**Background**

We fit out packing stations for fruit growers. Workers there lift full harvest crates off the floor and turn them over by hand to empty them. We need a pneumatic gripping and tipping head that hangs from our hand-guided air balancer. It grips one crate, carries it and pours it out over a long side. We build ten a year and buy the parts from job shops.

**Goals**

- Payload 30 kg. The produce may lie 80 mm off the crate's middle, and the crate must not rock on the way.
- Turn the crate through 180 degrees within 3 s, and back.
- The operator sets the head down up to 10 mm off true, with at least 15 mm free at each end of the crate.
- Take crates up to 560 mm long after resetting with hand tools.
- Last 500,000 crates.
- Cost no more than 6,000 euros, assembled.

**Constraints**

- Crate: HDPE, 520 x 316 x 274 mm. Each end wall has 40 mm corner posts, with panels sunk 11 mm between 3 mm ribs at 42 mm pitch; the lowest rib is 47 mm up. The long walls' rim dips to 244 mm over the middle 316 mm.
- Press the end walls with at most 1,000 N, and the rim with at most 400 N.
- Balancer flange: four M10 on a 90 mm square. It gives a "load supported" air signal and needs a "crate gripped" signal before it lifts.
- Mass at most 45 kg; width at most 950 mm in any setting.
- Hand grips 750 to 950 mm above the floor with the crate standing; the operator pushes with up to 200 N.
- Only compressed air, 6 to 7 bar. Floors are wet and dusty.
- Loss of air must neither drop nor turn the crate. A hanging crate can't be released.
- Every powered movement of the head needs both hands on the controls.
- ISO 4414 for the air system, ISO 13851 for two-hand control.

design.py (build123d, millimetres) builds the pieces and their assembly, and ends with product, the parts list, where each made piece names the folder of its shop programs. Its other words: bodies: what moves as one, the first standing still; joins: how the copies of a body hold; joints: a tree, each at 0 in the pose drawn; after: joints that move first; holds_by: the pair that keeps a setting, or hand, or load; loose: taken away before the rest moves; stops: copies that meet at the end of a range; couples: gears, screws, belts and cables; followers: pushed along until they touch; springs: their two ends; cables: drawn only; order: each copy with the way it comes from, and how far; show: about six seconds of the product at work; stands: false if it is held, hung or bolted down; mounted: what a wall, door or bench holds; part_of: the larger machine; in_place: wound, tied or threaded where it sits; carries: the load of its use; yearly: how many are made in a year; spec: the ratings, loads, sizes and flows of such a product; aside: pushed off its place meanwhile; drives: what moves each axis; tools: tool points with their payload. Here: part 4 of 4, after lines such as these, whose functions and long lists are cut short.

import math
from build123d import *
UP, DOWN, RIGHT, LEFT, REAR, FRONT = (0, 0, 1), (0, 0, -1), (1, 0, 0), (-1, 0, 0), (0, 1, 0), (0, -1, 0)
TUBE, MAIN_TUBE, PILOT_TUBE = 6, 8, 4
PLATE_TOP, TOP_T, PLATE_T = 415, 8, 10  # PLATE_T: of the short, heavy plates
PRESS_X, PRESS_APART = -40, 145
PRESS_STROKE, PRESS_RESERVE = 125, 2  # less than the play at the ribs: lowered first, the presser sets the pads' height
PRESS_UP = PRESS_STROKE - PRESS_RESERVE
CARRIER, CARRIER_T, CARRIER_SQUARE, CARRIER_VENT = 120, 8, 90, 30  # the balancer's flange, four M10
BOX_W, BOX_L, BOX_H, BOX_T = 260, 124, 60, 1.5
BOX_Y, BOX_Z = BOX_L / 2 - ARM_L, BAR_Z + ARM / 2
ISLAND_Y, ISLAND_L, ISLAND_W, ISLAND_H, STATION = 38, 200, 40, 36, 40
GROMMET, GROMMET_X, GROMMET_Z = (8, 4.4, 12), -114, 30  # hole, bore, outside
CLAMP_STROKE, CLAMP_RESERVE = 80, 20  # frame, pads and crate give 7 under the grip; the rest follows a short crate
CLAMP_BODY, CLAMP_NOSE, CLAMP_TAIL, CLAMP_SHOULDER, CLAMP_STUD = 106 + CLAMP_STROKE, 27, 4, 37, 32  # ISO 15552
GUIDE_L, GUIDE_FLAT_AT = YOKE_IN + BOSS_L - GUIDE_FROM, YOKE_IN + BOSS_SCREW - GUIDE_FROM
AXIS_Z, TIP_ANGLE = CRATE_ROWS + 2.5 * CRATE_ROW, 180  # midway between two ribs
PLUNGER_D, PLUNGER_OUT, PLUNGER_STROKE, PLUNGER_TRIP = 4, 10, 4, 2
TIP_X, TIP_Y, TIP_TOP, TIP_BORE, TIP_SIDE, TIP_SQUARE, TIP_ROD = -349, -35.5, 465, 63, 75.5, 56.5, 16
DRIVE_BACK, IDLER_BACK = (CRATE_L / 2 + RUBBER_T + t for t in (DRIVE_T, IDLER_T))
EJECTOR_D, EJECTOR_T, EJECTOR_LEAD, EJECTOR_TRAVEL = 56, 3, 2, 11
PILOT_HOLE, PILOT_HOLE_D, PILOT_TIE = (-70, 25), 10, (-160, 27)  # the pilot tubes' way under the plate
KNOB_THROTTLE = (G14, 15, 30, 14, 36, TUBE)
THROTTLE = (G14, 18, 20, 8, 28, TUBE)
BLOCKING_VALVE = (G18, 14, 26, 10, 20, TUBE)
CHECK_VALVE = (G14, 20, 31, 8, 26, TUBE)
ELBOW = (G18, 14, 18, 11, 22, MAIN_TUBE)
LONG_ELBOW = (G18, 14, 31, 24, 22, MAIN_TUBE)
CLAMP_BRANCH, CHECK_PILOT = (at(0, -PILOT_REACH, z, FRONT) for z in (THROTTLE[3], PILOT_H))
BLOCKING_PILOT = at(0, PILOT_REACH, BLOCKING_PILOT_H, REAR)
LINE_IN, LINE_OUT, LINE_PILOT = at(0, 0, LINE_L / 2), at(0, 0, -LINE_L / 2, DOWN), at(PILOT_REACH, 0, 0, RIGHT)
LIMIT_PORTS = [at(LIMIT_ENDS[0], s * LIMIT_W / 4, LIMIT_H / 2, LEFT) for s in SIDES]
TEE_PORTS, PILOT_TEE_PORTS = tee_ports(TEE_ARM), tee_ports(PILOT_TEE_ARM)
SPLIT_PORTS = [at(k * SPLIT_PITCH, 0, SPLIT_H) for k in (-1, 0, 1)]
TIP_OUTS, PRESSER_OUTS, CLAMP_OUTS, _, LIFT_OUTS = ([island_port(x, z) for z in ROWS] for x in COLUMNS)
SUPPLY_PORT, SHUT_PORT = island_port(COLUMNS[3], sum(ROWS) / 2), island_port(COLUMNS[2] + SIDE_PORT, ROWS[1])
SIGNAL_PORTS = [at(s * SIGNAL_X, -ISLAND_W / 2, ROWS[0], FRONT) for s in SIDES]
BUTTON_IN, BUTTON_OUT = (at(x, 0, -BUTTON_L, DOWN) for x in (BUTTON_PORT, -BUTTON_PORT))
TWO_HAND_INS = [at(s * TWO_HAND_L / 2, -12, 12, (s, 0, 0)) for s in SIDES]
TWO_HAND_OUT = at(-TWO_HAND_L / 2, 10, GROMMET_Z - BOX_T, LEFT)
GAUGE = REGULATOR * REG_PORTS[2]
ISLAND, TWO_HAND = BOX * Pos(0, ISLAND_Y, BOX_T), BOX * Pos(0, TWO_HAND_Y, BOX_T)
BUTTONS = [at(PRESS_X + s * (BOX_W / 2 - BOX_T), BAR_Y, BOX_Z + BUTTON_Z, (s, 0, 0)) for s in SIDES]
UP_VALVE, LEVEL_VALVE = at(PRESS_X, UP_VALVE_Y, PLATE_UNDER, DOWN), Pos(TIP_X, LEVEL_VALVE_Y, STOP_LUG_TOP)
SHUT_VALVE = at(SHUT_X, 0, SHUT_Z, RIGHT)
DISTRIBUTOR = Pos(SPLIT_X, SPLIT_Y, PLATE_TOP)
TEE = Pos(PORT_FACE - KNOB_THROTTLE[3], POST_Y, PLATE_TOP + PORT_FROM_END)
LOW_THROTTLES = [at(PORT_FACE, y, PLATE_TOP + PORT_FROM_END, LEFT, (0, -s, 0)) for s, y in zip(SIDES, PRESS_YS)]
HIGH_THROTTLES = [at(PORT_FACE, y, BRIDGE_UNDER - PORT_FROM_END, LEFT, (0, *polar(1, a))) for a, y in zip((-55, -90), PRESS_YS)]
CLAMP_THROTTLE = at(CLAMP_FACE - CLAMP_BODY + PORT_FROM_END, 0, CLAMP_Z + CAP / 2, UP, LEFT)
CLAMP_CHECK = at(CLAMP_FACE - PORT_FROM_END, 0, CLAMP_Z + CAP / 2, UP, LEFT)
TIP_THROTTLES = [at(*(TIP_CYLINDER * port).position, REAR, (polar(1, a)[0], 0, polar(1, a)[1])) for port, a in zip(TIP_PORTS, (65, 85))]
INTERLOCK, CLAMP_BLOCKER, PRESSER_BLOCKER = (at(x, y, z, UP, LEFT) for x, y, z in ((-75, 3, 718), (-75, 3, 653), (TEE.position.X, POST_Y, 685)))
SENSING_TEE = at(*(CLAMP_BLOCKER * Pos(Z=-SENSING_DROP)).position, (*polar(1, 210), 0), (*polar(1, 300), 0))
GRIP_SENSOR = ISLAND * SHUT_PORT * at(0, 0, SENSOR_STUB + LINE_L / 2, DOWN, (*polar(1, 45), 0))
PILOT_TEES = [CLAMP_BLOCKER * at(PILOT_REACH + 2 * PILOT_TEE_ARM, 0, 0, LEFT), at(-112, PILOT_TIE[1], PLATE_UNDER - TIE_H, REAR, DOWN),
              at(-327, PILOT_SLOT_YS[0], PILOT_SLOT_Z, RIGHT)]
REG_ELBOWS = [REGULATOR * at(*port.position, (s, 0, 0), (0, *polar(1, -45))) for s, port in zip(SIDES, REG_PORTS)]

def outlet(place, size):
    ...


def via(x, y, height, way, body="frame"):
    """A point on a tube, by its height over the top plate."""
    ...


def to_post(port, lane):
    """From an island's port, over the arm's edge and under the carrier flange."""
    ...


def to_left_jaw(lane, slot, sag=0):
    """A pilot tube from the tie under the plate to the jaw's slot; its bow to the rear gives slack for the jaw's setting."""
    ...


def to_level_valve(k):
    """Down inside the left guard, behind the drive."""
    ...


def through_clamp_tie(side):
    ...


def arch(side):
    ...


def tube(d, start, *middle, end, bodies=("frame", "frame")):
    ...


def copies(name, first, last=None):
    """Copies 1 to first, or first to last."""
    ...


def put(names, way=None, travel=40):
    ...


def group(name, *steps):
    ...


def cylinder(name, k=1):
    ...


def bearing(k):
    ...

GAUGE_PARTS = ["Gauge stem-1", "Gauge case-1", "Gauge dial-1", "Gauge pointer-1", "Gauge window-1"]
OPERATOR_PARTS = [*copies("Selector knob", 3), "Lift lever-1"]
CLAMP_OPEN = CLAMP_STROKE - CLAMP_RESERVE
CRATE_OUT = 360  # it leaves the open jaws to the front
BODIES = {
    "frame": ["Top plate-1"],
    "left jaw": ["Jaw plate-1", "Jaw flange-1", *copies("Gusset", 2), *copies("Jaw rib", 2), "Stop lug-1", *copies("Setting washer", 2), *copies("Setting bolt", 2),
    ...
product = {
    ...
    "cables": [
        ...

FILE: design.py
        tube(TUBE, *to_post(PRESSER_OUTS[1], 3), via(-84, 35, 215, (-0.1, 0, -1)), via(-89, 36, 135, (-0.1, 0.2, -1)), via(-100, 56, 89, (-0.55, 0.5, -1)), end=DISTRIBUTOR * SPLIT_PORTS[2]),
        tube(TUBE, DISTRIBUTOR * SPLIT_PORTS[0], via(-116, 20, 95, (0.5, -1, 1)), end=outlet(HIGH_THROTTLES[0], THROTTLE)),
        tube(TUBE, DISTRIBUTOR * SPLIT_PORTS[1], via(-110, 85, 92, (0.6, 0.25, 1)), end=outlet(HIGH_THROTTLES[1], THROTTLE)),
        tube(TUBE, *to_post(PRESSER_OUTS[0], 2), end=PRESSER_BLOCKER * LINE_IN),
        tube(TUBE, PRESSER_BLOCKER * LINE_OUT, end=TEE * TEE_PORTS[2]),
        *[tube(TUBE, TEE * port, end=outlet(place, KNOB_THROTTLE)) for port, place in zip(TEE_PORTS, LOW_THROTTLES)],
        tube(TUBE, *to_post(TIP_OUTS[1], 5), via(-80, 50, 215, DOWN), via(-80, 50, 55, DOWN), *arch(1), via(TIP_X - 8, 43, 24, (0, 0.15, -1), "left jaw"),
             end=outlet(TIP_THROTTLES[1], BLOCKING_VALVE), bodies=("frame", "left jaw")),
        tube(TUBE, *to_post(TIP_OUTS[0], 4), via(-80, 43, 215, DOWN), via(-80, 43, 55, DOWN), *arch(-1), end=outlet(TIP_THROTTLES[0], BLOCKING_VALVE), bodies=("frame", "left jaw")),
        tube(TUBE, *to_post(CLAMP_OUTS[0], 0), via(-66, -12, 320, (-0.1, -0.1, -1)), via(-80, -14, 215, DOWN), via(-79, -14, 114, DOWN), via(-42, -13, 78, RIGHT),
             through_clamp_tie(-1), via(50, -15, 74, RIGHT), end=outlet(CLAMP_CHECK, CHECK_VALVE)),
        tube(TUBE, *to_post(CLAMP_OUTS[1], 1), end=INTERLOCK * LINE_IN),
        tube(TUBE, INTERLOCK * LINE_OUT, end=CLAMP_BLOCKER * LINE_IN),
        tube(TUBE, CLAMP_BLOCKER * LINE_OUT, end=SENSING_TEE * TEE_PORTS[1]),
        tube(TUBE, SENSING_TEE * TEE_PORTS[0], via(-79, -5, 114, DOWN), via(-42, -5, 78, RIGHT), through_clamp_tie(1), end=outlet(CLAMP_THROTTLE, THROTTLE)),
        tube(PILOT_TUBE, SENSING_TEE * TEE_PORTS[2], via(-108, -16, 190, UP), via(-50, -90, 335, (0.6, -0.7, 1)), via(-6, -149, 440, UP), end=GRIP_SENSOR * LINE_PILOT),
        tube(PILOT_TUBE, ISLAND * SHUT_PORT, end=GRIP_SENSOR * LINE_IN),
        tube(PILOT_TUBE, GRIP_SENSOR * LINE_OUT, via(-8, -86, 447, (0.5, 0.4, -1)), via(20, -65, 300, DOWN), via(120, -60, 85, RIGHT), via(228, -58, 80, RIGHT),
             end=SHUT_VALVE * LIMIT_PORTS[1]),
        tube(PILOT_TUBE, CLAMP_THROTTLE * CLAMP_BRANCH, via(59, 41, 58, (0.3, 0, -1)), via(86, 38, 38, RIGHT), via(186, 36, 40, RIGHT),
             via(212, 40, 68, (0.2, 0.1, 1)), end=CLAMP_CHECK * CHECK_PILOT),
        *[tube(PILOT_TUBE, ISLAND * port, end=place * BUTTON_IN) for port, place in zip(SIGNAL_PORTS, BUTTONS)],
        *[tube(PILOT_TUBE, place * BUTTON_OUT, end=TWO_HAND * port) for port, place in zip(TWO_HAND_INS, BUTTONS)],

        tube(PILOT_TUBE, TWO_HAND * TWO_HAND_OUT, *[via(PRESS_X + GROMMET_X, BOX_Y + y, BOX_Z + GROMMET_Z - PLATE_TOP, REAR) for y in (ISLAND_Y - 10, BOX_L / 2 + 5)],
             via(-146, -25, 425, (0.15, 1, -1)), end=PILOT_TEES[0] * PILOT_TEE_PORTS[0]),
        tube(PILOT_TUBE, PILOT_TEES[0] * PILOT_TEE_PORTS[2], end=CLAMP_BLOCKER * LINE_PILOT),
        tube(PILOT_TUBE, PILOT_TEES[0] * PILOT_TEE_PORTS[1], via(-86, 11, 180, (1, 0.25, -1)), via(PILOT_HOLE[0], PILOT_HOLE[1] + 2.2, 100, DOWN),
             via(PILOT_HOLE[0], PILOT_HOLE[1] + 2.2, -3, DOWN), via(-85, PILOT_TIE[1], -18, LEFT), end=PILOT_TEES[1] * PILOT_TEE_PORTS[0]),
        tube(PILOT_TUBE, PILOT_TEES[1] * PILOT_TEE_PORTS[2], via(-99, 55, -17, RIGHT), end=UP_VALVE * LIMIT_PORTS[1]),
        tube(PILOT_TUBE, UP_VALVE * LIMIT_PORTS[0], via(-105, 62, -17, LEFT), *to_left_jaw(2, 0, 18), end=PILOT_TEES[2] * PILOT_TEE_PORTS[2], bodies=("frame", "left jaw")),
        tube(PILOT_TUBE, PILOT_TEES[2] * PILOT_TEE_PORTS[1], end=TIP_THROTTLES[0] * BLOCKING_PILOT, bodies=("left jaw", "left jaw")),
        tube(PILOT_TUBE, PILOT_TEES[2] * PILOT_TEE_PORTS[0], via(*tuple(PILOT_TEES[2].position)[:2], -56, DOWN, "left jaw"), end=TIP_THROTTLES[1] * BLOCKING_PILOT,
             bodies=("left jaw", "left jaw")),
        tube(PILOT_TUBE, PILOT_TEES[1] * PILOT_TEE_PORTS[1], *to_left_jaw(1, 2, 5), *to_level_valve(1), end=LEVEL_VALVE * LIMIT_PORTS[0], bodies=("frame", "left jaw")),
        tube(PILOT_TUBE, PRESSER_BLOCKER * LINE_PILOT, via(-124, 22, 252, DOWN), via(-92, 27, 195, (1, 0, -0.8)), via(-65, 20, 150, DOWN),
             via(PILOT_HOLE[0], PILOT_HOLE[1] - 2.2, -3, DOWN), via(-85, 21, -18, (-1, -0.1, 0)), via(-130, 19, -18, LEFT), *to_left_jaw(0, 1, -5), *to_level_valve(0),
             end=LEVEL_VALVE * LIMIT_PORTS[1], bodies=("frame", "left jaw")),
    ],
    "order": [
        put("Top plate-1"), put("Cylinder lug-1", UP), put("Valve stand-1", RIGHT), put("Spine-1", DOWN),
        group("post", put("Post-1"), put("Arm-1", FRONT), put("Carrier flange-1", UP), put("Handlebar-1", RIGHT, 300), put(copies("Box tab", 4), UP)),
        put("@post", UP), put("Grip-1", LEFT, 130), put("Grip-2", RIGHT, 130), put("Arm plug-1", FRONT), put(copies("Dowel", 2), UP),
        {"put": cylinder("Clamp"), "path": [[-CLAMP_NOSE - 2, 0, 0], [0, 100, 0]]}, put(copies("Clamp cylinder screw", 4), RIGHT, 80),
        put(["Shut valve-1", "Shut plunger-1"], RIGHT), put(copies("Limit screw", 5, 6), RIGHT),
        *[step for k in (1, 2) for step in (
            group(f"guide {k}", put(f"Guide block-{k}"), put(f"Guide bush-{2 * k - 1}", LEFT), put(f"Guide bush-{2 * k}", RIGHT), put(f"Wiper-{k}", LEFT), put(f"Grease nipple-{k}", DOWN)),
            put(f"Packer-{k}", UP), put(f"@guide {k}", UP, 100))],
        put(copies("Block screw", 8), DOWN, 50),
        put("Coupling nut-1", RIGHT), put("Coupling washer-1", RIGHT),
        group("idler", put("Idler housing-1"), put(bearing(4), LEFT, 50), put(bearing(3), LEFT), put("Bore circlip-2", LEFT), put("Idler shaft-1", LEFT, 50), put("Idler circlip-1", RIGHT),
              put(["Ball plunger-1", "Plunger ball-1"], RIGHT)),
        group("right jaw", put("Yoke-1"), put(copies("Yoke boss", 2), RIGHT), put("Jaw cap-1", DOWN), put(copies("Jaw leg", 2), DOWN), put(copies("Leg gusset", 2), RIGHT),
              put("Cross plate-1", RIGHT), put(copies("Leg plug", 2), DOWN), put(copies("Guide rod", 2), LEFT), put(copies("Rod set screw", 2), UP),
              put(copies("Buffer", 2), LEFT, GUIDE_L), put("@idler", LEFT, 50), put(copies("Housing screw", 5, 8), LEFT), put("Idler pad-1", LEFT),
              put(copies("Idler pad screw", 2), LEFT), put("Idler facing-1", LEFT)),
        put("@right jaw", RIGHT, GUIDE_L), put("Coupling sleeve-1", RIGHT),
        # No press force passes the balls: the near outer ring slides in, and a tube through the lip backs the far inner ring.
        group("drive shaft", put("Drive shaft-1"), put(bearing(1), LEFT, 120), put("Long spacer-1", LEFT, 110)),
        group("drive", put("Drive housing-1"), put(bearing(2), RIGHT, 70), put("Bore circlip-1", RIGHT, 60), put("@drive shaft", RIGHT, 130)),
        group("rack", put("Rack-1"), put("Stop nut-1", UP), put("Stop screw-1", UP)),
        group("tip cylinder", put([*cylinder("Tip"), "Tip cylinder cap-1"]), put("Rack nut-1", DOWN)),
        group("roller", put("Roller pin-1"), put("Roller-1", LEFT), put("Roller circlip-1", LEFT)),
        group("left jaw", put("Jaw plate-1"), put("Jaw flange-1", UP), put(copies("Gusset", 2), RIGHT, 100), put(copies("Jaw rib", 2), LEFT), put("Stop lug-1", LEFT),
              put(["Limit valve-2", "Limit plunger-2"], UP), put(copies("Limit screw", 3, 4), UP), put("Stop screw-2", UP), put("Stop nut-2", DOWN),
              put("@drive", RIGHT, 100), put(copies("Housing screw", 4), RIGHT, 60),
              put(copies("Bracket dowel", 2), LEFT), put("Cylinder bracket-1", LEFT), put(copies("Jaw washer", 2), RIGHT), put(copies("Jaw bolt", 2), RIGHT),
              put("@roller", LEFT, 70), put("Jaw washer-3", RIGHT), put("Jaw bolt-3", RIGHT), put("Short spacer-1", LEFT, 60),
              {"put": ["@rack"], "path": [[0, 3, 1], [-60, 0, 0]]}, put("Key-1", REAR), put("@tip cylinder", UP, 130), put(copies("Tip cylinder screw", 4), UP, 150),
              put("Pinion-1", LEFT, 60), put("Pinion washer-1", LEFT), put("Pinion nut-1", LEFT), put(copies("Tip flow control", 2), REAR), put("Pilot tee-3", LEFT, 90),
              put("Ejector spring-1", RIGHT, 70), put("Ejector piston-1", RIGHT), put("Drive pad-1", RIGHT), put(copies("Pad screw", 6), RIGHT),
              put("Ejector disc-1", RIGHT), put("Ejector screw-1", RIGHT), put(copies("Drive facing", 2), RIGHT)),
        put("@left jaw", LEFT, 110), put(copies("Setting washer", 2), UP), put(copies("Setting bolt", 2), UP),
        put(["Limit valve-1", "Limit plunger-1"], DOWN), put(copies("Limit screw", 2), DOWN), put(["Anchor tie-2", "Pilot tee-2"], DOWN), put("Fitting screw-4", DOWN),
        put(cylinder("Presser", 1), UP, 150), put(cylinder("Presser", 2), UP, 150), put(copies("Presser cylinder screw", 8), DOWN),
        put("Bridge-1", RIGHT, 80), put(copies("Bridge bolt", 8), UP),
        group("presser", put("Presser plate-1"), put(copies("Presser lip", 2), DOWN), put(copies("Lip screw", 4), UP), put(copies("Rim strip", 2), DOWN), put(copies("Rod sleeve", 2), UP)),
        put("@presser", DOWN), put(copies("Presser screw", 2), DOWN, 60),
        put(copies("Lower flow control", 2), LEFT), put(copies("Upper flow control", 2), LEFT), put(["Clamp flow control-1", "Check valve-1"], UP), put("Tee-1", LEFT),
        put("Regulator bracket-1", UP), put(copies("Regulator screw", 2), UP),
        group("regulator", put(["Regulator-1", "Regulator knob-1"]), put(GAUGE_PARTS, Plane(GAUGE).z_dir),
              put("Inlet elbow-1", Plane(REG_ELBOWS[0]).z_dir), put("Outlet elbow-1", Plane(REG_ELBOWS[1]).z_dir)),
        put("@regulator", REAR, 65), put("Regulator nut-1", FRONT, 65), put(["Distributor-1", "Anchor tie-1"], UP), put(copies("Fitting screw", 3), UP),
        group("valve box", put("Valve box-1"), put("Grommet-1", REAR),
              {"put": ["Button valve-1", "Thumb button-1"], "path": [[18, 0, 0], [0, 0, 60]]}, {"put": ["Button valve-2", "Thumb button-2"], "path": [[-18, 0, 0], [0, 0, 60]]},
              put("Panel nut-1", LEFT), put("Panel nut-2", RIGHT)),
        put("@valve box", UP), {"put": ["Valve island-1", *OPERATOR_PARTS], "path": [[0, -8, 0], [0, 0, 70]]}, put("Two-hand valve-1", UP, 70), put(copies("Valve screw", 4), DOWN),
        put("Box cover-1", UP, 70), put(copies("Panel nut", 3, 7), UP, 70), put("Stop button-1", UP),
        put("Grip sensor valve-1", REAR), put("Sensing tee-1", LEFT),
        put(["Interlock valve-1", "Clamp blocking valve-1", "Presser blocking valve-1"], LEFT), put("Pilot tee-1", LEFT), {"put": [*copies("Tube tie", 3), "Post tie-1"], "in_place": "tied"},
        put("Left guard-1", LEFT, 110), put("Right guard-1", UP, 120),
        put(copies("Guard washer", 2), FRONT), put(copies("Guard screw", 2), FRONT), put(copies("Guard washer", 3, 4), REAR), put(copies("Guard screw", 3, 4), REAR),
        put("Guard washer-5", UP), put("Guard screw-5", UP), put(copies("Guard back screw", 2), REAR),
        {"put": ["Crate-1"], "path": [[EJECTOR_TRAVEL, 0, 0], [0, -CRATE_OUT, 0]],  # between the open jaws, under the raised presser
         "aside": {**{name: [CLAMP_OPEN, 0, 0] for body in ("right jaw", "right pad", "ball") for name in BODIES[body]}, **{name: [0, 0, PRESS_UP] for name in BODIES["presser"]},
                   "Limit plunger-1": [0, 0, PLUNGER_TRIP]}},
    ],
    "show": [
        {"move": {"presser": PRESS_UP}, "seconds": 0.9},
        {"move": {"tip": TIP_ANGLE, "idler": TIP_ANGLE}, "seconds": 2.4},  # the right pad idles round with the crate
        {"move": {"tip": 0, "idler": 0}, "seconds": 2.4},
        {"move": {"clamp": EJECTOR_TRAVEL, "ejector": EJECTOR_TRAVEL}, "seconds": 0.3},
        {"move": {"clamp": CLAMP_OPEN}, "seconds": 0.6},
        {"move": {"crate": CRATE_OUT}, "seconds": 0.8},
        {"move": {"crate": 0}, "seconds": 0.8},
        {"move": {"clamp": EJECTOR_TRAVEL}, "seconds": 0.6},
        {"move": {"clamp": 0, "ejector": 0}, "seconds": 0.3},
        {"move": {"presser": 0}, "seconds": 0.9},
    ],
    "carries": [{"on": ["Drive pad-1", "Idler pad-1"], "newtons": 650}],  # the full crate, and the presser on it
    "spec": {
        "grams": 33000,
        "size": [797, None, None],
        "mates": [["Carrier flange-1", f"holes {CARRIER_SQUARE}"]],
        "work": [{"drive": "clamp", "by": "fluid", "out": "clamp", "travel": CLAMP_STROKE, "newtons": 590, "rated": 990},
                 {"drive": "presser", "by": "fluid", "out": "presser", "travel": PRESS_STROKE, "newtons": 200, "rated": 314}],
        "loads": [{"on": "Drive pad-1", "newtons": 900, "way": LEFT, "at": [-DRIVE_BACK, 0, AXIS_Z]},
                  {"on": "Idler pad-1", "newtons": 900, "way": RIGHT, "at": [IDLER_BACK, 0, AXIS_Z]}],  # the grip at 7 bar
        "flows": [{"of": "air", "bar": 7, "bore": 6, **{end: tuple((outlet(place, size) * Pos(Z=-2)).position)
                                                       for end, place, size in zip(("in", "out"), REG_ELBOWS, (ELBOW, LONG_ELBOW))}}],
    },
}
